Our process chillers hold the coolant of chip-making tools at temperature, and their operators need a display and key board behind the front panel.
It shows temperature, flow and alarms, and takes set points; the chiller's controller does the thinking.

1. Show four lines of 16 characters on a backlit LCD, with at least 55 x 22 mm visible. Add seven keys, four lamps (outer two red, inner two green) and an alarm sound.
2. Mount on the panel's four M3 pillars, 140 x 85 mm apart. The board's front seats on their ends. Positions below are in mm from the middle of this pattern, seen from the front, x right and y up.
3. Match the overlay. Display centre: (-18.5, 3). Lamps: x 53.7, y 21, 7.2, -4.3, -15.8. Keys: (0.8, -39.7), and x -55.9, -23.1 and 53.7, each at y -33.2 and -46.2.
4. Key and lamp tips stand 16.5 to 18 mm in front of the pillar ends, the display's face 0.5 to 1.5 mm behind those tips. Room: 165 x 115 mm about the pattern, and 12 mm behind the pillar ends, ribbon plug excluded.
5. Take the controller's 40-way ribbon (IEC 60603-13, 2.54 mm) from behind, centred at (-36, 41.5).
6. Run on 5 V and at most 0.3 A. The supply can give several amps, so a short must disconnect itself safely.
7. Keys click at 1 to 2.5 N. A 10 N press may bend the board 1.5 mm at most. It must survive 30 N on a key and 50 N when the ribbon is plugged in.
8. Contrast is adjustable in place, from the upper edge.
9. Room air, 0 to 50 °C; the overlay keeps liquid out.
10. Under 150 g, as it hangs on a plastic panel.
11. 2,000 a year, with identical spares for ten years. Middle price: reliability comes before the last saving.
12. We have electronics assembly, a machine shop and a sheet-metal shop, with outside suppliers for circuit boards, castings, mouldings, pressings, turned parts, cables, plating and labels.

# The design

**What the panel fixes**

1. **The heights decide the layout.** Key and lamp tips must reach at least 16.5 mm forward, with the display just behind them. Only 12 mm is free at the back. I take the carrier board's front as the datum, because it seats on the pillars.

2. **Three loads matter.** They are a 10 N press with a limit on bending, a 30 N press that must do no damage, and 50 N from behind at the ribbon. The keys sit near the lower edge and the ribbon near the upper one, so both loads twist whatever joins the display to the carrier.

**Lifting the display to the overlay**

3. **Two boards, one above the other.** With the glass mounted directly on the carrier, its 9.8 mm high bezel would end 7.2 mm behind the 17 mm key tips. The whole 150 x 100 mm board would also need the four layers and gold lands that only the display uses. A separate 87 x 60 mm display board confines them to about a third of that area (5,220 of 15,000 mm²).

4. **Four turned posts set the gap.** The stack is 5 mm of post, 1.2 mm of board and 9.8 mm of bezel, which makes 16.0 mm. Tapped spacers would need eight screws a product. Soldered posts need none, and they also tie the display's ground to the carrier. The price is that the display does not come off easily.

5. **The posts are C360 brass, tinned over nickel.** The foot is 2.3 mm thick in the carrier and the spigot 2.0 mm in the display board, both in 2.5 mm holes. Together they float 0.1 + 0.25 = 0.35 mm before plating, to absorb error between the two hole patterns. I estimate up to 300 N mm in a foot at the worst load. Its section modulus is π x 2.3³ / 32 = 1.19 mm³, so the stress is about 250 MPa, against a yield of about 310 MPa. The spigot, at 0.79 mm³, yields at 243 N mm; its moment must be worked out, and a thicker one drawn if needed.

**A carrier stiff enough for fingers**

6. **The carrier is 1.6 mm FR4.** As a beam across the 140 mm between screws, with its full width working, it bends 10 x 140³ / (48 x 22,000 x 34.1) = 0.8 mm under 10 N. A 1.2 mm board would bend 2.4 times as much, 1.8 mm, and fail. A 1 mm steel backing plate would be stiffer, but at 150 x 100 mm it weighs 118 g and breaks the mass limit.

7. **Tall switches reach the overlay alone.** Short switches would need 14,000 guided plungers a year. A bought 17 mm tactile switch gives 1.6 N and a 0.25 mm stroke.

8. **The lamps stand on bought nylon spacers.** Spacer and lens make 8.5 + 8.2 = 16.7 mm. The grooves hold the two leads apart.

**Making 192 contacts without soldering glass**

9. **We build the display ourselves.** A catalogue module would save a die and a mould, but its fit could change within ten years. Our boards, bezel and light frame stay on our drawings. The glass and driver chips are still bought.

10. **Elastomer strips connect the glass.** Soldered pins would mean 192 fine joints on glass. Two strips, each over 96 lands at 0.75 mm pitch, need only pressure, and the glass can be reseated during assembly. They are 8.7 mm high when free and 7.8 mm as fitted, a squeeze of about a tenth.

11. **A steel bezel keeps the squeeze.** It is 0.5 mm DC01, nickel plated. Two sunk ribs press the glass above the strips. Six tabs pass through the display board and fold outward behind it.

12. **Sideways position is the tight point.** The glass has 0.15 mm each way between the end lips, and the tabs have 0.13 mm in their rounded slots, 0.28 mm together. The gap between lands is 0.75 - 0.4 = 0.35 mm. This is why the tabs are folded only while a test pattern shows on the glass.

**Light and supply**

13. **The light comes from directly behind.** An LED board lies in a white PC frame, under a 0.5 mm opal PC film. There are 4.7 mm between the board's face and the film for the light to spread. The LED board's end runs out beyond the bezel as a terminal tongue, and two link wires join it to the display board.

14. **Fuse and resistor are chosen together.** The 0.4 A quick-acting fuse carries the 0.25 A budget at 63%. With 3.6 ohms in the backlight's feed and about 0.9 ohm in the fuse, a shorted backlight draws 5 / 4.5 = 1.1 A, 2.8 times the rating. The resistor must also bear a partial short: the fuse may pass 2.1 times its rating for half an hour, and is sure to open within seconds only from 2.75 times, 1.1 A. Just below that, 1.1² x 3.6 = 4.4 W is nearly nine times what a 0.5 W part bears. So it is a 5 W flameproof resistor, 8 x 24 mm, in the free space between display and lamps. Stops pinched in its leads hold it 4 mm clear of the board, and its top stays 5 mm behind the key tips.

**Making it at 2,000 a year**

- Carrier: two copper layers, drilled, plated, masked and routed. Holes are 0.3 mm over round leads, and no copper lies under the screw washers.
- Display board: four layers, with flat gold lands for the strips. LED board: white mask, to reflect light.
- Posts: turned in one chucking, so that the 5 mm between shoulders is held; then tumbled and plated.
- Bezel: stamped in a progressive die. Ten years make 20,000 pieces, enough to consider the tool. Walls and end lips do not meet at the corners, so no corner has to be drawn.
- Light frame: injection moulded with 1° of draft and no undercut.
- Diffuser: cut from film on a steel-rule die.
- Bought: glass, strips, switches, lamps, spacers, buzzer, side-adjust trimmer, fuse, resistor, pin strip and box header.

**Assembly, with the display joined last**

1. Insert resistor, fuse, trimmer, buzzer and switches, then the spacers and lamps.
2. Mask the holes for header, posts and pin strip, and wave solder. The header waits because its 9 mm shroud is on the solder side.
3. Insert the header from behind and solder it on the front.
4. Stand the posts and pin strip loose in the carrier.
5. Build the display: LED board, frame with its pegs heat-staked, link wires, diffuser, strips, glass, bezel. Squeeze, check the pattern, fold the tabs.
6. Lower the display onto posts and pins, and clip both boards against the shoulders. Solder the front, then the back.
7. Set the contrast and test every dot, key, lamp and the buzzer.

**Check against the brief**

1. Display, keys, lamps, sound: met; the window is 62 x 25.5 mm, against 55 x 22, with seven keys, two red and two green lamps and a buzzer.
2. Mounting: met; four 3.5 mm holes on 140 x 85 mm.
3. Overlay positions: met, nominally; the drawn centres, less the pattern's 2.5 mm offset, are the brief's.
4. Depths: met nominally. Keys are at 17.0 mm and lamps at 16.7 mm, of 16.5 to 18; the bezel is 1.0 and 0.7 mm behind them, of 0.5 to 1.5. The lamps have only 0.2 mm in hand, so their height is to be measured on the first boards, and the spacer changed if it is off. The header ends 10.6 mm behind the datum, of 12. The 150 x 100 mm board, offset 2.5 mm downward, fits the 165 x 115 mm room.
5. Ribbon: met; a 2 x 20 keyed header at (-36, 41.5).
6. Supply: the 0.25 A budget is to be measured. Partial shorts: the sum gives 4.4 W against the resistor's 5 W, but the maker must confirm that rating in 50 °C air. A dead short's 2.78 times barely passes 2.75, on a guessed fuse resistance, so a lower resistor value must be worked out. Short circuits are to be tested, partial ones above all, also for the heat that reaches board and overlay.
7. Key force: met, 1.6 N of 1 to 2.5. Bending at 10 N is to be tested, because a key near the edge uses less than the full width. Half of it would give 1.52 mm, over the 1.5 allowed; unless a plate calculation shows less, the carrier must be 2 mm thick. The 30 N and 50 N loads are to be tested; the post feet have a margin of about a fifth, the spigots none yet shown.
8. Contrast: met; the rotor faces the upper edge.
9. 0 to 50 °C: to be tested.
10. Mass: met, about 120 g of 150.
11. Volume: the processes suit it. Ten years of spares is not yet secured for glass and driver chips; before release both need a supply contract with a right to a last order, which may tie up money in stock. Price: not costed; quotes are needed before release.
12. Means: met; we assemble and solder, and our kinds of supplier make boards, posts, bezel, frame and diffuser.

**Trade-offs I accept**

- I expect to reseat perhaps one glass in fifty, an estimate to be tested.
- The fuse is soldered, so in the field the whole board is changed.
- The switches are not sealed, so flux may be brushed off the solder side only.
- The driver chips and backlight LEDs are not drawn yet; the chips' lands and the glass's contact order must be checked with their makers before boards are ordered.

design.py (build123d, millimetres) builds the pieces and their assembly, and ends with product, the parts list, where each made piece names the folder of its shop programs. Its other words: bodies: what moves as one, the first standing still; joins: how the copies of a body hold; joints: a tree, each at 0 in the pose drawn; holds_by: the pair that keeps a setting, or hand, or load; stops: copies that meet at the end of a range; order: each copy with the way it comes from, and how far; show: about six seconds of the product at work; stands: false if it is held, hung or bolted down; mounted: what a wall, door or bench holds; set: formed after fitting; part_of: the larger machine; yearly: how many are made in a year; spec: the ratings, loads, sizes and flows of such a product.

FILE: design.py
"""Display and key board of a process chiller, lying face up."""
from build123d import *

# Carrier board; places are measured from its middle
BOARD_L, BOARD_W, BOARD_T = 150, 100, 1.6
MOUNT_AT, MOUNT_SPAN, MOUNT_D = (0, 2.5), (140, 85), 3.5  # for the chiller's M3 screws
SCREW_FREE_D = 7.5  # no copper under their washers
TEST_AT = (-68.3, 10.5)  # supply test pad
SPARE_AT, SPARE_PITCH, SPARE_LAND = {"CN3": (-72.4, 10), "CN4": (-70, 19.5)}, 4, (3.4, 2)  # lands on the back, left empty
PITCH, PIN = 2.54, 0.64  # square pins of header and strip
STRIP_PIN_L, STRIP_SEAT = 10.2, 0.6  # pressed into the bar; 11.54 long as sold, cropped after soldering
PLAY, EDGE_R, CAP_R = 0.1, 0.2, 0.4  # round stems and rotor; moulded edges; drawn end caps
TAIL = 3  # cropped leads, down from the board's front
FILLET_H, BEAD_H = 0.6, 1.7  # solder round a lead and over a post; what rises to the front at switches, fuse and resistor is drawn with the lead

# Display post: it stands between the two boards, with a shoulder against each
POST_D, POST_H, POST_CHAMFER = 3, 5, 0.3
POST_HOLE, POST_PAD = 2.5, 4  # plated, in both boards
FOOT_D = 2.3  # thick in the carrier, where a push on a key bends it most
SPIGOT_D, SPIGOT_L = 2, 2.2  # loose in the module, to take up the error of both hole patterns

# LED spacer and T-1 3/4 lamp
LAMPS = [(53.7, y) for y in (23.5, 9.7, -1.8, -13.3)]
SPACER_D, SPACER_H, SPACER_DRAFT = 4.6, 8.5, 0.5
SPACER_WEB = 1.8  # between the leads
GROOVE_W = 0.8
LENS_D, LENS_TIP_D, LENS_H, FLANGE_D, FLANGE_H, LED_LEAD = 5, 4.6, 8.2, 5.6, 1.4, 0.5

# Display, 16 x 4 characters; places from the middle of its own board, heights from that board's front
LCD_AT, LCD_L, LCD_W, LCD_T, LCD_SPAN = (-18.5, 5.5), 87, 60, 1.2, (82, 55)
LCD_PINS, LCD_ROW_X, LCD_HOLE, LCD_PAD = 16, -14.45, 1, 2.1
PAD_REACH = 2.15  # from the hole; copper stops short of the routed edge
LCD_VIAS = [(-3.5, 23.7, 1.4, 4), (16.2, 23.8, 1.5, 7), (16.2, 22.9, 1.5, 6), (14.6, -23.5, 0, 1),  # x, y, pitch, count
            (8.9, -26.1, 1.4, 2), (13.2, -26.1, 1.4, 3), (18.6, -26.1, 1.4, 3), (23.1, -26.1, 1.8, 2)]
LCD_VIA_D, LCD_VIA_PAD = 0.5, 0.9
BEZEL_L, BEZEL_W, BEZEL_H, BEZEL_T, BEZEL_R, CORNER_R = 78.5, 41.5, 9.8, 0.5, 0.8, 1
WALL_L, LIP_W, LIP_H = 74, 35.6, 2.5  # the bezel's long walls and short end lips
WALL_GAP = 0.3  # the walls clear the board's tracks
WINDOW = (62, 25.5, 1)
RIB_L, RIB_W, RIB_H, RIB_SPAN = 71.5, 1.8, 0.4, 37  # sunk ribs press the glass onto the strips
NOTCH, NOTCH_H, NOTCH_SPAN = (2.2, 1.4), 1.2, 50
TABS, TAB_L, TAB_PITCH, TAB_FOLD = 3, 3, 25, 1.8  # folded outward behind the board
TAB_SLOT = (3.4, 1)  # places the bezel, and with it the glass's contacts over their lands
GLASS_T, STRIP_W, CORE_W = 1.1, 3.2, 0.7  # each elastomer strip has a conducting core between insulating cheeks
GLASS_PLAY = 0.3  # between the bezel's walls, and between its lips
STRIP_FREE_H = 8.7  # squeezed by a tenth between glass and board
CONTACTS, CONTACT_PITCH, CONTACT = 96, 0.75, (0.4, 2)  # lands under each strip, as on the glass's ledges

# Backlight: a strip of LEDs in a white frame, under a diffuser
LIGHT_L, LIGHT_W, LIGHT_H = 77, 32.4, 6.4
LIGHT_WALL, LIGHT_RIM, LIGHT_DRAFT, LIGHT_R = 2, 1.2, 1, 1
DIFFUSER_T, DIFFUSER_PLAY = 0.5, 0.3
PEG_D, PEG_HOLE, PEG_SPAN, PEG_HEAD = 1.4, 1.7, (67, LIGHT_W - LIGHT_WALL), (2.6, 0.6)  # heat-staked behind the board
TONGUE_W, TONGUE_H = 23, 1.2  # the LED board, whose end is the terminal tongue
TONGUE_PLAY = (0.4, 0.15)  # in the frame's two notches
LAND_X, LAND, LAND_SPAN, LAND_JOINT_SPAN = 42, (1.8, 6.5), 9.5, 13.2
LINK_D, LINK_L, LINK_PROUD = 0.8, 4, 0.3  # wires through both boards

# Tactile switches SW1 to SW7
KEY_ROWS = (-30.7, -43.7)
KEYS = [(0.8, sum(KEY_ROWS) / 2)] + [(x, y) for x in (-23.1, -55.9, LAMPS[0][0]) for y in KEY_ROWS]
KEY_W, KEY_H, KEY_BASE_H, COVER_T, STROKE = 6, 17, 3.3, 0.3, 0.25
STEM_D, STEM_TIP_D = 3.5, 3
COLLAR_D, COLLAR_T = 4.2, 0.6
STUD_D, STUD_H, STUD_SPAN = 1.2, 0.7, 4.2
LEG_SPAN, LEG_W, LEG_T, LEG_H = (6.5, 4.5), 0.7, 0.3, 1.4

# Box header, IEC 60603-13, 40 ways, on the back
HEADER_AT, HEADER_COLUMNS, HEADER_L, HEADER_W = (-36, 44), 20, 58.4, 8.9
HEADER_H, SOCKET, KEYWAY_W, HEADER_PIN_L = 9, (56.1, 6.5, 6.5), 4.5, 11.5

BUZZER_AT, BUZZER_D, BUZZER_H, SOUND_D, RELIEF = (39.3, 40.3), 12, 7.5, 2.3, (6, 0.5)
BUZZER_SPAN, BUZZER_PIN, DIAPHRAGM_D, DIAPHRAGM_T, DIAPHRAGM_Z, CHAMBER_H = 7.6, 0.6, 10, 0.1, 5.5, 1.2

TRIMMER_AT, TRIMMER_W, TRIMMER_H, TRIMMER_EDGE = (23.5, 44.1), 6.6, 8.2, 0.5
TRIMMER_SLOT_Y, TRIMMER_SLOT, TRIMMER_WELL = -2.2, (5.8, 0.3), (1, 0.9)  # where the leads leave the element
TRIMMER_SEAM, TRIMMER_RIM = 0.2, 1  # depth of the back's seam and of the step at the rotor's end; length of that step
ROTOR_D, ROTOR_L, ROTOR_Z, ROTOR_SLOT, ROTOR_TURN, TRIMMER_PIN = 4.5, 2, 4.8, (3, 0.6), 240, 0.5
ROTOR_SET = 24  # degrees from the ground end: 4.2 V across the bias ladder

FUSE_AT, FUSE_SPAN, FUSE_D, FUSE_L, FUSE_WIRE = (TEST_AT[0], -12.3), 24, 4.6, 20, 0.8
CAP_D, CAP_FROM, CUP_D, CUP_FROM, CUP_TO = 5.2, 4.8, 5.6, 8.3, 10.8  # end cap, and the lead's cup over it
RESISTOR_AT, RESISTOR_SPAN, RESISTOR_WIRE = (38, 5), 12 * PITCH, 0.8  # between display and lamps
RESISTOR_D, RESISTOR_WAIST, RESISTOR_L, RESISTOR_END = 8, 7.6, 24, 3
RESISTOR_Z, RESISTOR_STOP = 8, (0.4, 1.5, 1)  # its axis, with 4 mm of air under the body; stops pinched in the leads, wider than their holes

UP, DOWN = (Align.CENTER, Align.CENTER, Align.MIN), (Align.CENTER, Align.CENTER, Align.MAX)
FRONT, LCD_Z = HEADER_H + BOARD_T, POST_H + LCD_T
ROTOR_PLACE = Location((0, TRIMMER_W / 2, ROTOR_Z), (-90, 0, 0))  # turned from the board's upper edge
FUSE_PLACE, RESISTOR_PLACE = Location((*FUSE_AT, CUP_D / 2), (0, 0, 90)), Location((*RESISTOR_AT, RESISTOR_Z), (0, 0, 90))
DIFFUSER = [size - 2 * LIGHT_RIM - DIFFUSER_PLAY for size in (LIGHT_L, LIGHT_W)]
GLASS_Z = BEZEL_H - BEZEL_T - RIB_H - GLASS_T  # between the cell's two plates


def grid(at, dx, dy, nx, ny):
    """Points about a middle, column by column from the upper left."""
    return [(at[0] + (i - (nx - 1) / 2) * dx, at[1] - (j - (ny - 1) / 2) * dy) for i in range(nx) for j in range(ny)]


STRIP_AT = (LCD_AT[0] + LCD_ROW_X, LCD_AT[1] + LCD_SPAN[1] / 2)
LCD_ROWS = grid((LCD_ROW_X, 0), PITCH, LCD_SPAN[1], LCD_PINS, 2)
LCD_CORNERS = grid((0, 0), *LCD_SPAN, 2, 2)
LCD_VIA_POINTS = [p for x, y, step, n in LCD_VIAS for p in grid((x, y), step, 0, n, 1)]
TAB_POINTS = grid((0, 0), TAB_PITCH, BEZEL_W - BEZEL_T, TABS, 2)
PEGS = grid((0, 0), *PEG_SPAN, 2, 2)[1:3]  # at opposite corners
LINKS = grid((LAND_X, 0), 0, LAND_JOINT_SPAN, 1, 2)
TRIMMER_PINS = [(-PITCH, -PITCH), (0, 0), (PITCH, -PITCH)]
POSTS = grid(LCD_AT, *LCD_SPAN, 2, 2)
HOLES = {  # of the carrier board: places, drill, pad
    "H1": (grid(MOUNT_AT, *MOUNT_SPAN, 2, 2), MOUNT_D, MOUNT_D),
    "H2": (POSTS, POST_HOLE, POST_PAD),
    "CN1": (grid(HEADER_AT, PITCH, PITCH, HEADER_COLUMNS, 2), 1, 1.6),
    "A1": (grid(STRIP_AT, PITCH, 0, LCD_PINS, 1), 1, 1.7),
    "F1": (grid(FUSE_AT, 0, FUSE_SPAN, 1, 2), 1.1, 2.8),
    "TP1": ([TEST_AT], 1.1, 2.8),
    "R1": (grid(RESISTOR_AT, 0, RESISTOR_SPAN, 1, 2), 1.1, 2.8),  # as the fuse's
    "RV1": ([(TRIMMER_AT[0] + x, TRIMMER_AT[1] + y) for x, y in TRIMMER_PINS], 0.8, 1.6),
    "BZ1": (grid(BUZZER_AT, 0, BUZZER_SPAN, 1, 2)[::-1], 0.9, 1.8),
    **{f"D{n}": (grid(at, PITCH, 0, 2, 1)[::-1], 0.9, 1.6) for n, at in enumerate(LAMPS, 1)},
    **{f"SW{n}": (grid(at, *LEG_SPAN, 2, 2), 1, 1.9) for n, at in enumerate(KEYS, 1)},
}


def bead(pad, height):
    """A dome of solder on a round pad."""
    with BuildPart() as dome:
        with BuildSketch(Plane.XZ):
            with BuildLine():
                Polyline((0, height), (0, 0), (pad / 2, 0))
                TangentArc((0, height), (pad / 2, 0), tangent=(1, 0))
            make_face()
        revolve()
    return dome.part


def make_carrier_board():
    with BuildPart() as board:
        with BuildSketch():
            Rectangle(BOARD_L, BOARD_W)
            for places, drill, _ in HOLES.values():
                with Locations(*places):
                    Circle(drill / 2, mode=Mode.SUBTRACT)
        extrude(amount=BOARD_T)
    return board.part


def make_display_post():
    with BuildPart() as post:
        Cylinder(FOOT_D / 2, TAIL, align=DOWN)
        Cylinder(POST_D / 2, POST_H, align=UP)
        with Locations((0, 0, POST_H)):
            Cylinder(SPIGOT_D / 2, SPIGOT_L, align=UP)
        rims = post.edges().sort_by(Axis.Z)
        chamfer([rims[0], rims[-1]], POST_CHAMFER)
    return post.part


def make_led_spacer():
    with BuildPart() as spacer:
        with BuildSketch():
            Circle(SPACER_D / 2)
            with GridLocations(SPACER_WEB + SPACER_D, 0, 2, 1):
                Rectangle(SPACER_D, GROOVE_W, mode=Mode.SUBTRACT)
        extrude(amount=SPACER_H, taper=SPACER_DRAFT)
    return spacer.part


def make_display_board():
    with BuildPart() as board:
        with BuildSketch():
            Rectangle(LCD_L, LCD_W)
            for places, drill in ((LCD_CORNERS, POST_HOLE), (LCD_ROWS + LINKS, LCD_HOLE), (LCD_VIA_POINTS, LCD_VIA_D), (PEGS, PEG_HOLE)):
                with Locations(*places):
                    Circle(drill / 2, mode=Mode.SUBTRACT)
            with Locations(*TAB_POINTS):
                SlotOverall(*TAB_SLOT, mode=Mode.SUBTRACT)
        extrude(amount=LCD_T)
    return board.part


def make_display_bezel(folded=True):
    """Its tabs are straight as stamped, and folded once they have passed the board."""
    y, bend = (BEZEL_W - BEZEL_T) / 2, BEZEL_R - BEZEL_T / 2
    with BuildPart() as bezel:
        for plane, width, drop, length in ((Plane.YZ, BEZEL_W, BEZEL_H - WALL_GAP, WALL_L), (Plane.XZ, BEZEL_L, LIP_H, LIP_W)):
            with BuildSketch(plane):  # a folded channel each way
                with Locations((0, BEZEL_H - drop)):
                    RectangleRounded(width, 2 * drop, BEZEL_R)
                    RectangleRounded(width - 2 * BEZEL_T, 2 * (drop - BEZEL_T), BEZEL_R - BEZEL_T, mode=Mode.SUBTRACT)
                    Rectangle(width, drop, align=(Align.CENTER, Align.MAX), mode=Mode.SUBTRACT)
            extrude(amount=length / 2, both=True)
        fillet(bezel.edges().filter_by(Axis.Z).group_by(Axis.Z)[-1], CORNER_R)  # corner reliefs
        for down, mode in ((BEZEL_T, Mode.ADD), (0, Mode.SUBTRACT)):
            with BuildSketch(Plane.XY.offset(BEZEL_H - down)):
                with GridLocations(0, RIB_SPAN, 1, 2):
                    SlotOverall(RIB_L, RIB_W)
            extrude(amount=-RIB_H, taper=45, mode=mode)
        with BuildSketch(Plane.XY.offset(BEZEL_H)):
            RectangleRounded(*WINDOW)
            with GridLocations(NOTCH_SPAN, BEZEL_W, 2, 2):
                SlotOverall(*NOTCH)
        extrude(amount=-NOTCH_H, mode=Mode.SUBTRACT)
        with BuildSketch(*[Plane.YZ.offset(x) for x, _ in TAB_POINTS[::2]]):
            with BuildLine():
                tab = FilletPolyline((y, WALL_GAP), (y, -LCD_T - BEZEL_T / 2), (BEZEL_W / 2 + TAB_FOLD, -LCD_T - BEZEL_T / 2), radius=bend)
                if not folded:
                    Line((y, WALL_GAP), (y, WALL_GAP - tab.length), mode=Mode.REPLACE)
            trace(line_width=BEZEL_T)
            mirror(about=Plane.YZ)
        extrude(amount=TAB_L / 2, both=True)
    return bezel.part


def make_display_screen():
    room = 2 * BEZEL_T + GLASS_PLAY
    with BuildPart() as screen:  # the front plate has the contact ledges; the rear one reaches to the bezel's lips
        with Locations((0, 0, GLASS_Z)):
            Box(WALL_L, BEZEL_W - room, GLASS_T, align=UP)
            Box(BEZEL_L - room, RIB_SPAN - STRIP_W, GLASS_T, align=DOWN)
    return screen.part


def make_display_conductors():
    with BuildPart() as core:  # fine conducting and insulating layers in turn
        Box(WALL_L, CORE_W, STRIP_FREE_H)
    return core.part


def make_display_elastomer():
    with BuildPart() as cheeks:
        Box(WALL_L, STRIP_W, STRIP_FREE_H)
        add(make_display_conductors(), mode=Mode.SUBTRACT)
    return cheeks.part


def make_display_backlight(staked=True):
    """The white frame; its pegs are plain as moulded, and get their heads behind the board."""
    head_d, head_h = PEG_HEAD
    with BuildPart() as frame:
        with BuildSketch():
            RectangleRounded(LIGHT_L, LIGHT_W, LIGHT_R)
        extrude(amount=LIGHT_H, taper=LIGHT_DRAFT)
        for z, wall in ((0, LIGHT_WALL), (LIGHT_H - DIFFUSER_T, LIGHT_RIM)):  # the light's room and the diffuser's rebate
            with BuildSketch(Plane.XY.offset(z)):
                RectangleRounded(LIGHT_L - 2 * wall, LIGHT_W - 2 * wall, LIGHT_R)
            extrude(amount=LIGHT_H, taper=-LIGHT_DRAFT, mode=Mode.SUBTRACT)
        with BuildSketch():
            Rectangle(LCD_L, TONGUE_W + TONGUE_PLAY[0])
        extrude(amount=TONGUE_H + TONGUE_PLAY[1], taper=LIGHT_DRAFT, mode=Mode.SUBTRACT)
        with Locations(*PEGS):
            Cylinder(PEG_D / 2, LCD_T + (0 if staked else head_h * (head_d / PEG_D) ** 2), align=DOWN)
            if staked:
                with Locations((0, 0, -LCD_T)):
                    Cylinder(head_d / 2, head_h, align=DOWN)
    return frame.part


def make_backlight_board():
    with BuildPart() as board:
        with BuildSketch():
            with Locations((LCD_L / 2, 0)):
                Rectangle((LCD_L + LIGHT_L) / 2, TONGUE_W, align=(Align.MAX, Align.CENTER))
            with Locations(*LINKS):
                Circle(LCD_HOLE / 2, mode=Mode.SUBTRACT)
        extrude(amount=TONGUE_H)
    return board.part


def make_diffuser():
    with BuildPart() as film:
        with BuildSketch():
            RectangleRounded(*DIFFUSER, LIGHT_R)
        extrude(amount=DIFFUSER_T)
    return film.part


def make_link_wire():
    with BuildPart() as wire:
        with Locations((0, 0, LINK_PROUD)):
            Cylinder(LINK_D / 2, LINK_L, align=DOWN)
    return wire.part


def make_strip_pin():
    with BuildPart() as pin:
        with Locations((0, 0, -TAIL)):
            Box(PIN, PIN, STRIP_PIN_L, align=UP)
    return pin.part


def make_strip_bar():
    with BuildPart() as bar:
        Box(LCD_PINS * PITCH, PITCH, PITCH, align=UP)
        with GridLocations(PITCH, 0, LCD_PINS, 1):
            Box(STRIP_SEAT, STRIP_SEAT, PITCH, align=UP, mode=Mode.SUBTRACT)
    return bar.part


def make_header_pins():
    with BuildPart() as pins:
        with Locations((0, 0, TAIL)), GridLocations(PITCH, PITCH, HEADER_COLUMNS, 2):
            Box(PIN, PIN, HEADER_PIN_L, align=DOWN)
    return pins.part


def make_header_shroud():
    with BuildPart() as shroud:
        Box(HEADER_L, HEADER_W, HEADER_H, align=DOWN)
        with Locations((0, 0, -HEADER_H)):
            Box(*SOCKET, align=UP, mode=Mode.SUBTRACT)
            Box(KEYWAY_W, HEADER_W, SOCKET[2], align=(Align.CENTER, Align.MIN, Align.MIN), mode=Mode.SUBTRACT)
        add(make_header_pins(), mode=Mode.SUBTRACT)
    return shroud.part


def make_switch_base():
    with BuildPart() as base:
        with BuildSketch():
            RectangleRounded(KEY_W, KEY_W, COVER_T)
        extrude(amount=KEY_BASE_H)
        with Locations((0, 0, KEY_BASE_H)):
            Cylinder(COLLAR_D / 2 + PLAY, COLLAR_T + STROKE, align=DOWN, mode=Mode.SUBTRACT)
            with GridLocations(STUD_SPAN, STUD_SPAN, 2, 2):
                Cylinder(STUD_D / 2, STUD_H, align=UP)
        fillet(base.edges().group_by(Axis.Z)[-1], STUD_D / 4)
    return base.part


def make_switch_cover():
    with BuildPart() as cover:
        with BuildSketch(Plane.XY.offset(KEY_BASE_H)):
            RectangleRounded(KEY_W, KEY_W, COVER_T)
            Circle((STEM_D + PLAY) / 2, mode=Mode.SUBTRACT)
            with GridLocations(STUD_SPAN, STUD_SPAN, 2, 2):
                Circle(STUD_D / 2, mode=Mode.SUBTRACT)
        extrude(amount=COVER_T)
    return cover.part


def make_switch_legs():
    out = (LEG_SPAN[0] + LEG_T) / 2
    with BuildPart() as legs:
        with BuildSketch(Plane.XZ.offset(LEG_SPAN[1] / 2), Plane.XZ.offset(-LEG_SPAN[1] / 2)) as leg:
            Polygon((KEY_W / 2, LEG_H), (KEY_W / 2, LEG_H - LEG_T), (out - LEG_T, LEG_H - LEG_T),
                    (out - LEG_T, -TAIL), (out, -TAIL), (out, LEG_H), align=None)
            fillet(leg.vertices().group_by(Axis.Y)[-1].sort_by(Axis.X)[-1], LEG_T)
            mirror(about=Plane.YZ)
        extrude(amount=LEG_W / 2, both=True)
        with GridLocations(*LEG_SPAN, 2, 2):
            add(bead(HOLES["SW1"][2], FILLET_H))
        Box(KEY_W, KEY_W, KEY_BASE_H, align=UP, mode=Mode.SUBTRACT)
    return legs.part


def make_switch_button():
    with BuildPart() as stem:
        with Locations((0, 0, KEY_BASE_H)):
            Cone(STEM_D / 2, STEM_TIP_D / 2, KEY_H - KEY_BASE_H, align=UP)
            Cylinder(COLLAR_D / 2, COLLAR_T, align=DOWN)
        fillet(stem.edges().sort_by(Axis.Z)[-1], EDGE_R)
    return stem.part


def make_led_leads():
    with BuildPart() as leads:
        with Locations((0, 0, LENS_H / 2)), GridLocations(PITCH, 0, 2, 1):
            Box(LED_LEAD, LED_LEAD, LENS_H / 2 + SPACER_H + TAIL, align=DOWN)
    return leads.part


def make_led():
    tip = LENS_TIP_D / 2
    with BuildPart() as lens:
        with BuildSketch(Plane.XZ):
            with BuildLine():
                Polyline((0, LENS_H), (0, 0), (FLANGE_D / 2, 0), (FLANGE_D / 2, FLANGE_H), (LENS_D / 2, FLANGE_H), (tip, LENS_H - tip))
                RadiusArc((tip, LENS_H - tip), (0, LENS_H), -tip)
            make_face()
        revolve()
        add(make_led_leads(), mode=Mode.SUBTRACT)
    return lens.part


def make_buzzer():
    with BuildPart() as case:
        Cylinder(BUZZER_D / 2, BUZZER_H, align=UP)
        fillet(case.edges().sort_by(Axis.Z)[-1], EDGE_R)
        Box(BUZZER_D, *RELIEF, align=UP, mode=Mode.SUBTRACT)  # lets flux fumes out
        with Locations((0, 0, DIAPHRAGM_Z)):
            Cylinder(DIAPHRAGM_D / 2, CHAMBER_H, align=UP, mode=Mode.SUBTRACT)
            Cylinder(SOUND_D / 2, BUZZER_H, align=UP, mode=Mode.SUBTRACT)
    return case.part


def make_buzzer_diaphragm():
    with BuildPart() as disc:
        with Locations((0, 0, DIAPHRAGM_Z)):
            Cylinder(DIAPHRAGM_D / 2, DIAPHRAGM_T, align=UP)
    return disc.part


def make_buzzer_pins():
    with BuildPart() as pins:
        with GridLocations(0, BUZZER_SPAN, 1, 2):
            Cylinder(BUZZER_PIN / 2, TAIL, align=DOWN)
    return pins.part


def make_trimmer():
    with BuildPart() as case:
        Box(TRIMMER_W, TRIMMER_W, TRIMMER_H, align=UP)
        chamfer(case.edges().filter_by(Axis.Y).group_by(Axis.Z)[-1], TRIMMER_EDGE)
        with BuildSketch(Plane.XY.offset(TRIMMER_H)):
            with Locations((0, TRIMMER_SLOT_Y)):
                Rectangle(*TRIMMER_SLOT)
                with GridLocations(TRIMMER_SLOT[0] / 2 - TRIMMER_WELL[0] / 2, 0, 3, 1):
                    Rectangle(*TRIMMER_WELL, align=(Align.CENTER, Align.MAX))
        extrude(amount=ROTOR_Z - TRIMMER_H, mode=Mode.SUBTRACT)
        with Locations((0, TRIMMER_SLOT_Y)), GridLocations(TRIMMER_W - TRIMMER_SEAM, 0, 2, 1):
            Box(TRIMMER_SEAM, TRIMMER_SEAM, TRIMMER_H, align=UP, mode=Mode.SUBTRACT)
        with Locations((0, (TRIMMER_W - TRIMMER_RIM) / 2, TRIMMER_H)):
            Box(TRIMMER_W, TRIMMER_RIM, TRIMMER_SEAM, align=DOWN, mode=Mode.SUBTRACT)
        with Locations(ROTOR_PLACE):
            Cylinder((ROTOR_D + PLAY) / 2, ROTOR_L, align=DOWN, mode=Mode.SUBTRACT)
    return case.part


def make_trimmer_rotor():
    with BuildPart() as rotor:
        Cylinder(ROTOR_D / 2, ROTOR_L, align=DOWN)
        with PolarLocations(0, 2, angular_range=180):
            Box(*ROTOR_SLOT, ROTOR_L, mode=Mode.SUBTRACT)
    return rotor.part


def make_trimmer_pins():
    with BuildPart() as pins:
        with Locations(*TRIMMER_PINS):
            Cylinder(TRIMMER_PIN / 2, TAIL, align=DOWN)
    return pins.part


def axial_lead(start, span, height, wire, pad):
    """A wire that leaves a body along x and bends down through its soldered pad."""
    with BuildPart() as lead:
        with BuildLine(Plane.XZ):
            FilletPolyline((start, 0), (span / 2, 0), (span / 2, -height - TAIL), radius=wire)
        with BuildSketch(Plane.YZ.offset(start)):
            Circle(wire / 2)
        sweep()
        with Locations((span / 2, 0, -height)):
            add(bead(pad, FILLET_H))
    return lead.part


def make_fuse():
    with BuildPart() as tube:
        Cylinder(FUSE_D / 2, FUSE_L, rotation=(0, 90, 0))
    return tube.part


def make_fuse_cap():
    with BuildPart() as cap:
        for d, start in ((CAP_D, CAP_FROM), (CUP_D, CUP_FROM)):
            with Locations(Plane.YZ.offset(start)):
                Cylinder(d / 2, CUP_TO - start, align=UP)
        fillet(cap.edges().sort_by(Axis.X)[-1], CAP_R)
        add(make_fuse(), mode=Mode.SUBTRACT)
        add(axial_lead(CUP_TO, FUSE_SPAN, CUP_D / 2, FUSE_WIRE, HOLES["F1"][2]))
    return cap.part


def make_resistor():
    with BuildPart() as body:
        with GridLocations(RESISTOR_L - RESISTOR_END, 0, 2, 1):
            Cylinder(RESISTOR_D / 2, RESISTOR_END, rotation=(0, 90, 0))
        fillet(body.edges().filter_by(GeomType.CIRCLE), CAP_R)
        Cylinder(RESISTOR_WAIST / 2, RESISTOR_L - RESISTOR_END, rotation=(0, 90, 0))
        with PolarLocations(0, 2):
            add(make_resistor_lead(), mode=Mode.SUBTRACT)  # the leads carry it
    return body.part


def make_resistor_lead():
    with BuildPart() as lead:
        add(axial_lead(RESISTOR_L / 2 - RESISTOR_END, RESISTOR_SPAN, RESISTOR_Z, RESISTOR_WIRE, HOLES["R1"][2]))
        with Locations((RESISTOR_SPAN / 2, 0, -RESISTOR_Z)):
            Box(*RESISTOR_STOP, align=UP)
    return lead.part


def back_joint(ref, lead):
    """Solder round a lead in one of this part's holes in the carrier, with a fillet on the back."""
    _, drill, pad = HOLES[ref]
    with BuildPart() as joint:
        with Locations((0, 0, -BOARD_T)):
            Cylinder(drill / 2, BOARD_T, align=UP)
            Cone(drill / 2, pad / 2, FILLET_H, align=DOWN)
        extrude(lead, amount=-TAIL, mode=Mode.SUBTRACT)
    return joint.part


def front_joint(drill, pad, depth, height=FILLET_H, pin=None):
    """Solder that fills a hole from the front, with a dome on its pad."""
    with BuildPart() as joint:
        Cylinder(drill / 2, depth, align=DOWN)
        add(bead(pad, height))
        if pin:
            add(pin, mode=Mode.SUBTRACT)
    return joint.part


def make_display_solder():
    with BuildPart() as joint:
        with BuildSketch():  # it wets the whole pad
            with Locations((0, PAD_REACH)):
                RectangleRounded(LCD_PAD, PAD_REACH + LCD_PAD / 2, 0.45 * LCD_PAD, align=(Align.CENTER, Align.MAX))
        extrude(amount=FILLET_H)
        fillet(joint.edges().group_by(Axis.Z)[-1], 0.9 * FILLET_H)
        Cylinder(LCD_HOLE / 2, LCD_T, align=DOWN)
        with Locations((0, 0, -LCD_Z)):
            add(make_strip_pin(), mode=Mode.SUBTRACT)
    return joint.part


def holes(kind):
    """The carrier's holes for this kind of part."""
    return [at for ref, (places, _, _) in HOLES.items() if ref.startswith(kind) for at in places]


def on(at, z=0):
    """A place over the front of the carrier board."""
    return Location((*at, FRONT + z))


if __name__ == "__main__":
    post, spacer, lens, leads = make_display_post(), make_led_spacer(), make_led(), make_led_leads()
    base, cover, legs, button = make_switch_base(), make_switch_cover(), make_switch_legs(), make_switch_button()
    display, header = on(LCD_AT, LCD_Z), on(HEADER_AT, -BOARD_T)
    fuse, resistor = on((0, 0)) * FUSE_PLACE, on((0, 0)) * RESISTOR_PLACE
    pin, link, row_joint = make_strip_pin(), make_link_wire(), make_display_solder()
    strips = [display * Pos(*at, GLASS_Z / 2) for at in grid((0, 0), 0, RIB_SPAN, 1, 2)]
    joint = {ref: back_joint(ref, lead) for ref, lead in (
        ("SW1", Rectangle(LEG_T, LEG_W)), ("D1", Rectangle(LED_LEAD, LED_LEAD)), ("RV1", Circle(TRIMMER_PIN / 2)),
        ("BZ1", Circle(BUZZER_PIN / 2)), ("F1", Circle(FUSE_WIRE / 2)), ("H2", Circle(FOOT_D / 2)), ("A1", Rectangle(PIN, PIN)))}
    joint["CN1"] = front_joint(*HOLES["CN1"][1:], BOARD_T, pin=pin)
    corner_joint = front_joint(POST_HOLE, POST_PAD, LCD_T, BEAD_H, Pos(0, 0, -LCD_Z) * post)
    link_joint = front_joint(LCD_HOLE, LAND[0], TONGUE_H + LCD_T, pin=link)
    assembly = Compound(children=[
        on((0, 0), -BOARD_T) * make_carrier_board(),  # Carrier board-1
        *[on(at) * post for at in POSTS],  # Display post
        *[on(at) * spacer for at in LAMPS],  # LED spacer
        *[on(at, SPACER_H) * lens for at in LAMPS[::3]],  # Red LED
        *[on(at, SPACER_H) * leads for at in LAMPS[::3]],  # Red LED leads
        *[on(at, SPACER_H) * lens for at in LAMPS[1:3]],  # Green LED
        *[on(at, SPACER_H) * leads for at in LAMPS[1:3]],  # Green LED leads
        *[on(at) * base for at in KEYS],  # Switch base
        *[on(at) * cover for at in KEYS],  # Switch cover
        *[on(at) * legs for at in KEYS],  # Switch legs
        *[on(at) * button for at in KEYS],  # Switch button
        display * Pos(0, 0, -LCD_T) * make_display_board(),  # Display board-1
        display * make_display_bezel(),  # Display bezel-1
        display * make_display_screen(),  # Display screen-1
        *[place * make_display_elastomer() for place in strips],  # Display elastomer
        *[place * make_display_conductors() for place in strips],  # Display conductors
        display * make_display_backlight(),  # Display backlight-1
        display * make_backlight_board(),  # Backlight board-1
        display * Pos(0, 0, LIGHT_H - DIFFUSER_T) * make_diffuser(),  # Diffuser-1
        *[display * Pos(*at, TONGUE_H) * link for at in LINKS],  # Link wire
        *[display * Pos(*at, TONGUE_H) * link_joint for at in LINKS],  # Link solder
        *[display * Pos(*at) * row_joint for at in LCD_ROWS[::2]],  # Display solder
        *[display * Pos(*at) * corner_joint for at in LCD_CORNERS],  # Display corner solder
        on(STRIP_AT) * make_strip_bar(),  # Strip bar-1
        *[on(at) * pin for at in holes("A1")],  # Strip pin
        header * make_header_shroud(),  # Header shroud-1
        header * make_header_pins(),  # Header pins-1
        on(BUZZER_AT) * make_buzzer(),  # Buzzer-1
        on(BUZZER_AT) * make_buzzer_diaphragm(),  # Buzzer diaphragm-1
        on(BUZZER_AT) * make_buzzer_pins(),  # Buzzer pins-1
        on(TRIMMER_AT) * make_trimmer(),  # Trimmer-1
        on(TRIMMER_AT) * ROTOR_PLACE * make_trimmer_rotor(),  # Trimmer rotor-1
        on(TRIMMER_AT) * make_trimmer_pins(),  # Trimmer pins-1
        fuse * make_fuse(),  # Fuse-1
        *[fuse * Rot(0, 0, turn) * make_fuse_cap() for turn in (0, 180)],  # Fuse cap
        resistor * make_resistor(),  # Resistor-1
        *[resistor * Rot(0, 0, turn) * make_resistor_lead() for turn in (0, 180)],  # Resistor lead
        *[on(at) * joint["SW1"] for at in holes("SW")],  # Wave solder
        *[on(at) * joint["D1"] for at in holes("D")],  # Wave solder square
        *[on(at) * joint["RV1"] for at in holes("RV")],  # Wave solder small
        *[on(at) * joint["BZ1"] for at in holes("BZ")],  # Wave solder medium
        *[on(at) * joint["F1"] for at in holes(("F", "R1"))],  # Wave solder large
        *[on(at) * joint["CN1"] for at in holes("CN")],  # Board solder
        on(TEST_AT) * front_joint(*HOLES["TP1"][1:], BOARD_T),  # Board solder dome-1
        *[on(at) * joint["H2"] for at in POSTS],  # Post solder
        *[on(at) * joint["A1"] for at in holes("A1")],  # Strip solder
    ])

UNITS = {
    "LCD glass, 16 x 4 characters of 5 x 8 dots, STN yellow-green, 1/16 duty, 1/5 bias, 4.2 V, 2 x 96 contacts at 0.75": {
        "Display screen": ("glass", "#5f7f35 plastic, lit", 15)},
    "elastomer connector strip 74 x 8.7 x 3.2, carbon layers at 0.1 between soft silicone cheeks": {
        "Display elastomer": ("silicone", "white plastic", 1.8), "Display conductors": ("silicone", "black plastic", 0.5)},
    "tactile switch 6 x 6 x 17, through-hole, 1.6 N, 12 V 50 mA": {
        "Switch base": ("PA6", "black plastic", 0.15), "Switch cover": ("stainless steel 304", "stainless steel", 0.05),
        "Switch legs": ("brass", "tin", 0.05), "Switch button": ("acetal (POM)", "black plastic", 0.17)},
    "red LED, 5 mm, 2 V 20 mA": {"Red LED": ("epoxy", "#f04a0c plastic, lit", 0.2), "Red LED leads": ("copper", "tin", 0.07)},
    "green LED, 5 mm, 2.1 V 20 mA": {"Green LED": ("epoxy", "#6fe070 plastic, lit", 0.2), "Green LED leads": ("copper", "tin", 0.07)},
    "pin header 1x16, 2.54 mm pitch, straight": {"Strip bar": ("PBT-GF30", "black plastic", 0.3), "Strip pin": ("brass", "tin", 0.035)},
    "box header 2x20, 2.54 mm pitch, IEC 60603-13": {"Header shroud": ("PBT-GF30", "black plastic", 3.3), "Header pins": ("brass", "tin", 1.6)},
    "piezo buzzer 12 x 7.5, self-driven, 5 V 10 mA": {
        "Buzzer": ("PBT-GF30", "#cfc795 plastic", 1), "Buzzer diaphragm": ("brass", "nickel", 0.07), "Buzzer pins": ("brass", "tin", 0.014)},
    "cermet trimmer potentiometer 10k, 7 mm, side adjust": {
        "Trimmer": ("PBT-GF30", "#2f42b0 plastic", 0.5), "Trimmer rotor": ("PA6", "white plastic", 0.04), "Trimmer pins": ("copper", "tin", 0.015)},
    "ceramic fuse 5 x 20 with leads, quick-acting, IEC 60127-2, 0.4 A": {  # matched to the backlight's resistor
        "Fuse": ("ceramic steatite", "#e6e2d4 plastic", 0.7), "Fuse cap": ("brass", "nickel", 0.35)},
    "flameproof wirewound resistor 3.6 ohm, 5 W, axial, 8 x 24, leads bent and pinched to stand 4 clear of the board": {  # sets the backlight's current, and bears a partial short
        "Resistor": ("ceramic Al2O3", "#b9824f paint", 4), "Resistor lead": ("copper", "tin", 0.08)},
    "tinned copper wire 0.8, cropped after soldering": {"Link wire": ("copper", "tin", 0.018)},
}
WAVE = {"Wave solder": "SW", "Wave solder square": "D", "Wave solder small": "RV", "Wave solder medium": "BZ", "Wave solder large": ("F", "R1")}
SOLDER = {  # one copy to a joint: its board, and how many
    **{piece: ("Carrier board-1", len(holes(kind))) for piece, kind in
       {**WAVE, "Board solder": "CN", "Board solder dome": "TP", "Post solder": "H2", "Strip solder": "A1"}.items()},
    "Display solder": ("Display board-1", LCD_PINS), "Display corner solder": ("Display board-1", len(POSTS)),
    "Link solder": ("Backlight board-1", len(LINKS)),
}


def copies(count, *pieces):
    return [f"{piece}-{n}" for n in range(1, count + 1) for piece in pieces]


def solder(*pieces):
    return [copy for piece in pieces for copy in copies(SOLDER[piece][1], piece)]


def put(*names, side=1):
    return {"put": list(names), "from": [0, 0, side], "travel": 25}


KEY_NUMBERS = range(1, len(KEYS) + 1)
POST_COPIES, PIN_COPIES = copies(len(POSTS), "Display post"), copies(LCD_PINS, "Strip pin")
LINK_COPIES = copies(len(LINKS), "Link wire")
SOLDERED = (POST_COPIES + PIN_COPIES + copies(len(KEYS), "Switch legs")
            + copies(2, "Red LED leads", "Green LED leads", "Fuse cap", "Resistor lead")
            + copies(1, "Header pins", "Buzzer pins", "Trimmer pins"))

product = {
    "name": "Chiller display and key board",
    "yearly": 2000,
    "part_of": "process chiller",
    "stands": False,
    "mounted": ["Carrier board-1"],  # held only at its four holes, by the chiller's M3 screws
    "pieces": {
        "Carrier board": {"folder": "carrier_board", "material": "FR4", "finish": "green"},
        "Display post": {"folder": "display_post", "material": "brass C360", "finish": "tin"},
        "Display board": {"folder": "display_board", "material": "FR4", "finish": "green"},
        "Display bezel": {"folder": "display_bezel", "material": "steel DC01", "finish": "nickel", "set": True},
        "Display backlight": {"folder": "display_backlight", "material": "PC", "finish": "white plastic", "set": True},
        "Backlight board": {"folder": "backlight_board", "material": "FR4", "finish": "white"},
        "Diffuser": {"folder": "diffuser", "material": "PC", "finish": "opal white plastic, lit"},
        **{piece: {"bought": f"solder Sn96.5Ag3Cu0.5 ({piece.lower()})", "material": "tin solder", "finish": "tin"} for piece in SOLDER},
        "LED spacer": {"bought": "LED spacer for T-1 3/4 lamps, 4.6 x 8.5, two lead grooves, nylon 66, for wave soldering",
                       "material": "PA66", "finish": "black plastic", "grams": 0.13},
        **{piece: {"bought": unit, "material": material, "finish": finish, "grams": grams}
           for unit, parts in UNITS.items() for piece, (material, finish, grams) in parts.items()},
    },
    "bodies": {"board": [], "rotor": ["Trimmer rotor-1"], **{f"button {n}": [f"Switch button-{n}"] for n in KEY_NUMBERS}},
    "joins": [[copy, "Carrier board-1", "solder"] for copy in SOLDERED]
    + [[copy, "Display board-1", "solder"] for copy in POST_COPIES + PIN_COPIES + LINK_COPIES]
    + [[copy, "Backlight board-1", "solder"] for copy in LINK_COPIES]
    + [[copy, board, "solder"] for piece, (board, _) in SOLDER.items() for copy in solder(piece)]
    + [[copy, "Display board-1", "stake"] for copy in ("Display backlight-1", "Display bezel-1")]
    + [["Diffuser-1", "Display backlight-1", "glue"]]  # UV-curing acrylic in the rebate
    + [[copy, "Resistor-1", "glue"] for copy in copies(2, "Resistor lead")]  # the cement of its body, as bought
    + [[copy, "Strip bar-1", "press"] for copy in PIN_COPIES],
    "joints": [
        *[{"name": f"key {n}", "type": "slide", "on": "board", "moves": f"button {n}", "at": [*at, FRONT + KEY_H],
           "axis": [0, 0, -1], "range": [0, STROKE]} for n, at in enumerate(KEYS, 1)],
        {"name": "contrast", "type": "hinge", "on": "board", "moves": "rotor", "at": [*TRIMMER_AT, FRONT + ROTOR_Z], "axis": [0, 1, 0],
         "range": [ROTOR_SET - ROTOR_TURN, ROTOR_SET], "holds_by": ["Trimmer-1", "Trimmer rotor-1"]},  # its own wiper friction and end stops
    ],
    "stops": [{"joint": f"key {n}", "at": at, "between": [f"Switch button-{n}", f"{stop}-{n}"]}
              for n in KEY_NUMBERS for at, stop in ((0, "Switch cover"), (STROKE, "Switch base"))],  # the dome ends the stroke and returns the stem
    "order": [
        {"put": ["Carrier board-1"]},
        put("Resistor-1", *copies(2, "Resistor lead")),
        put("Fuse-1", *copies(2, "Fuse cap")),
        put("Trimmer-1", "Trimmer rotor-1", "Trimmer pins-1"),
        put("Buzzer-1", "Buzzer diaphragm-1", "Buzzer pins-1"),
        *[put(*[f"Switch {part}-{n}" for part in ("base", "cover", "legs", "button")]) for n in KEY_NUMBERS],
        put(*copies(len(LAMPS), "LED spacer")),
        *[put(f"{colour} LED-{n}", f"{colour} LED leads-{n}") for colour in ("Red", "Green") for n in (1, 2)],
        put(*solder(*WAVE), side=-1),  # the holes of header, posts and strip are masked; all solder flows on molten
        put("Header shroud-1", "Header pins-1", side=-1),
        put(*solder("Board solder", "Board solder dome")),
        put(*POST_COPIES),  # posts and strip stay loose in their holes until the module lies on them
        put("Strip bar-1", *PIN_COPIES),
        {"group": "display", "steps": [
            {"put": ["Display board-1"]},
            put("Backlight board-1"),
            put("Display backlight-1"),
            put(*LINK_COPIES),
            put(*solder("Link solder")),
            put("Diffuser-1"),
            *[put(f"Display elastomer-{n}", f"Display conductors-{n}") for n in (1, 2)],
            put("Display screen-1"),
            put("Display bezel-1"),  # a jig squeezes the strips and shows a test pattern while the tabs are folded
        ]},
        put("@display"),
        put(*solder("Display solder", "Display corner solder")),  # by hand, with both boards clipped against the posts' shoulders
        put(*solder("Post solder", "Strip solder"), side=-1),
    ],
    "show": [
        {"light": True, "seconds": 1},  # the chiller's controller drives each lamp through its own resistor
        *[{"move": {"contrast": to}, "seconds": 0.5} for to in (-ROTOR_TURN / 4, 0)],
        *[{"move": {f"key {n}": to}, "seconds": 0.3} for n in KEY_NUMBERS for to in (STROKE, 0)],
    ],
    "spec": {
        "size": [BOARD_L, BOARD_W, FRONT + KEY_H], "grams": 120, "volts": 5, "watts": 1.25, "range_c": [0, 50],
        "mates": [["Carrier board-1", "holes 140 x 85"], ["Header shroud-1", "IEC 60603-13 40-way socket", [*HEADER_AT, 0], [0, 0, -1]]],
        "work": [{"drive": f"key {n}", "by": "finger", "out": f"key {n}", "travel": STROKE, "newtons": 1.6} for n in KEY_NUMBERS],
        "loads": [{"joint": "key 1", "newtons": 30}, {"on": "Header shroud-1", "newtons": 50, "way": [0, 0, 1]}],  # a switch's limit; plugging in
    },
}
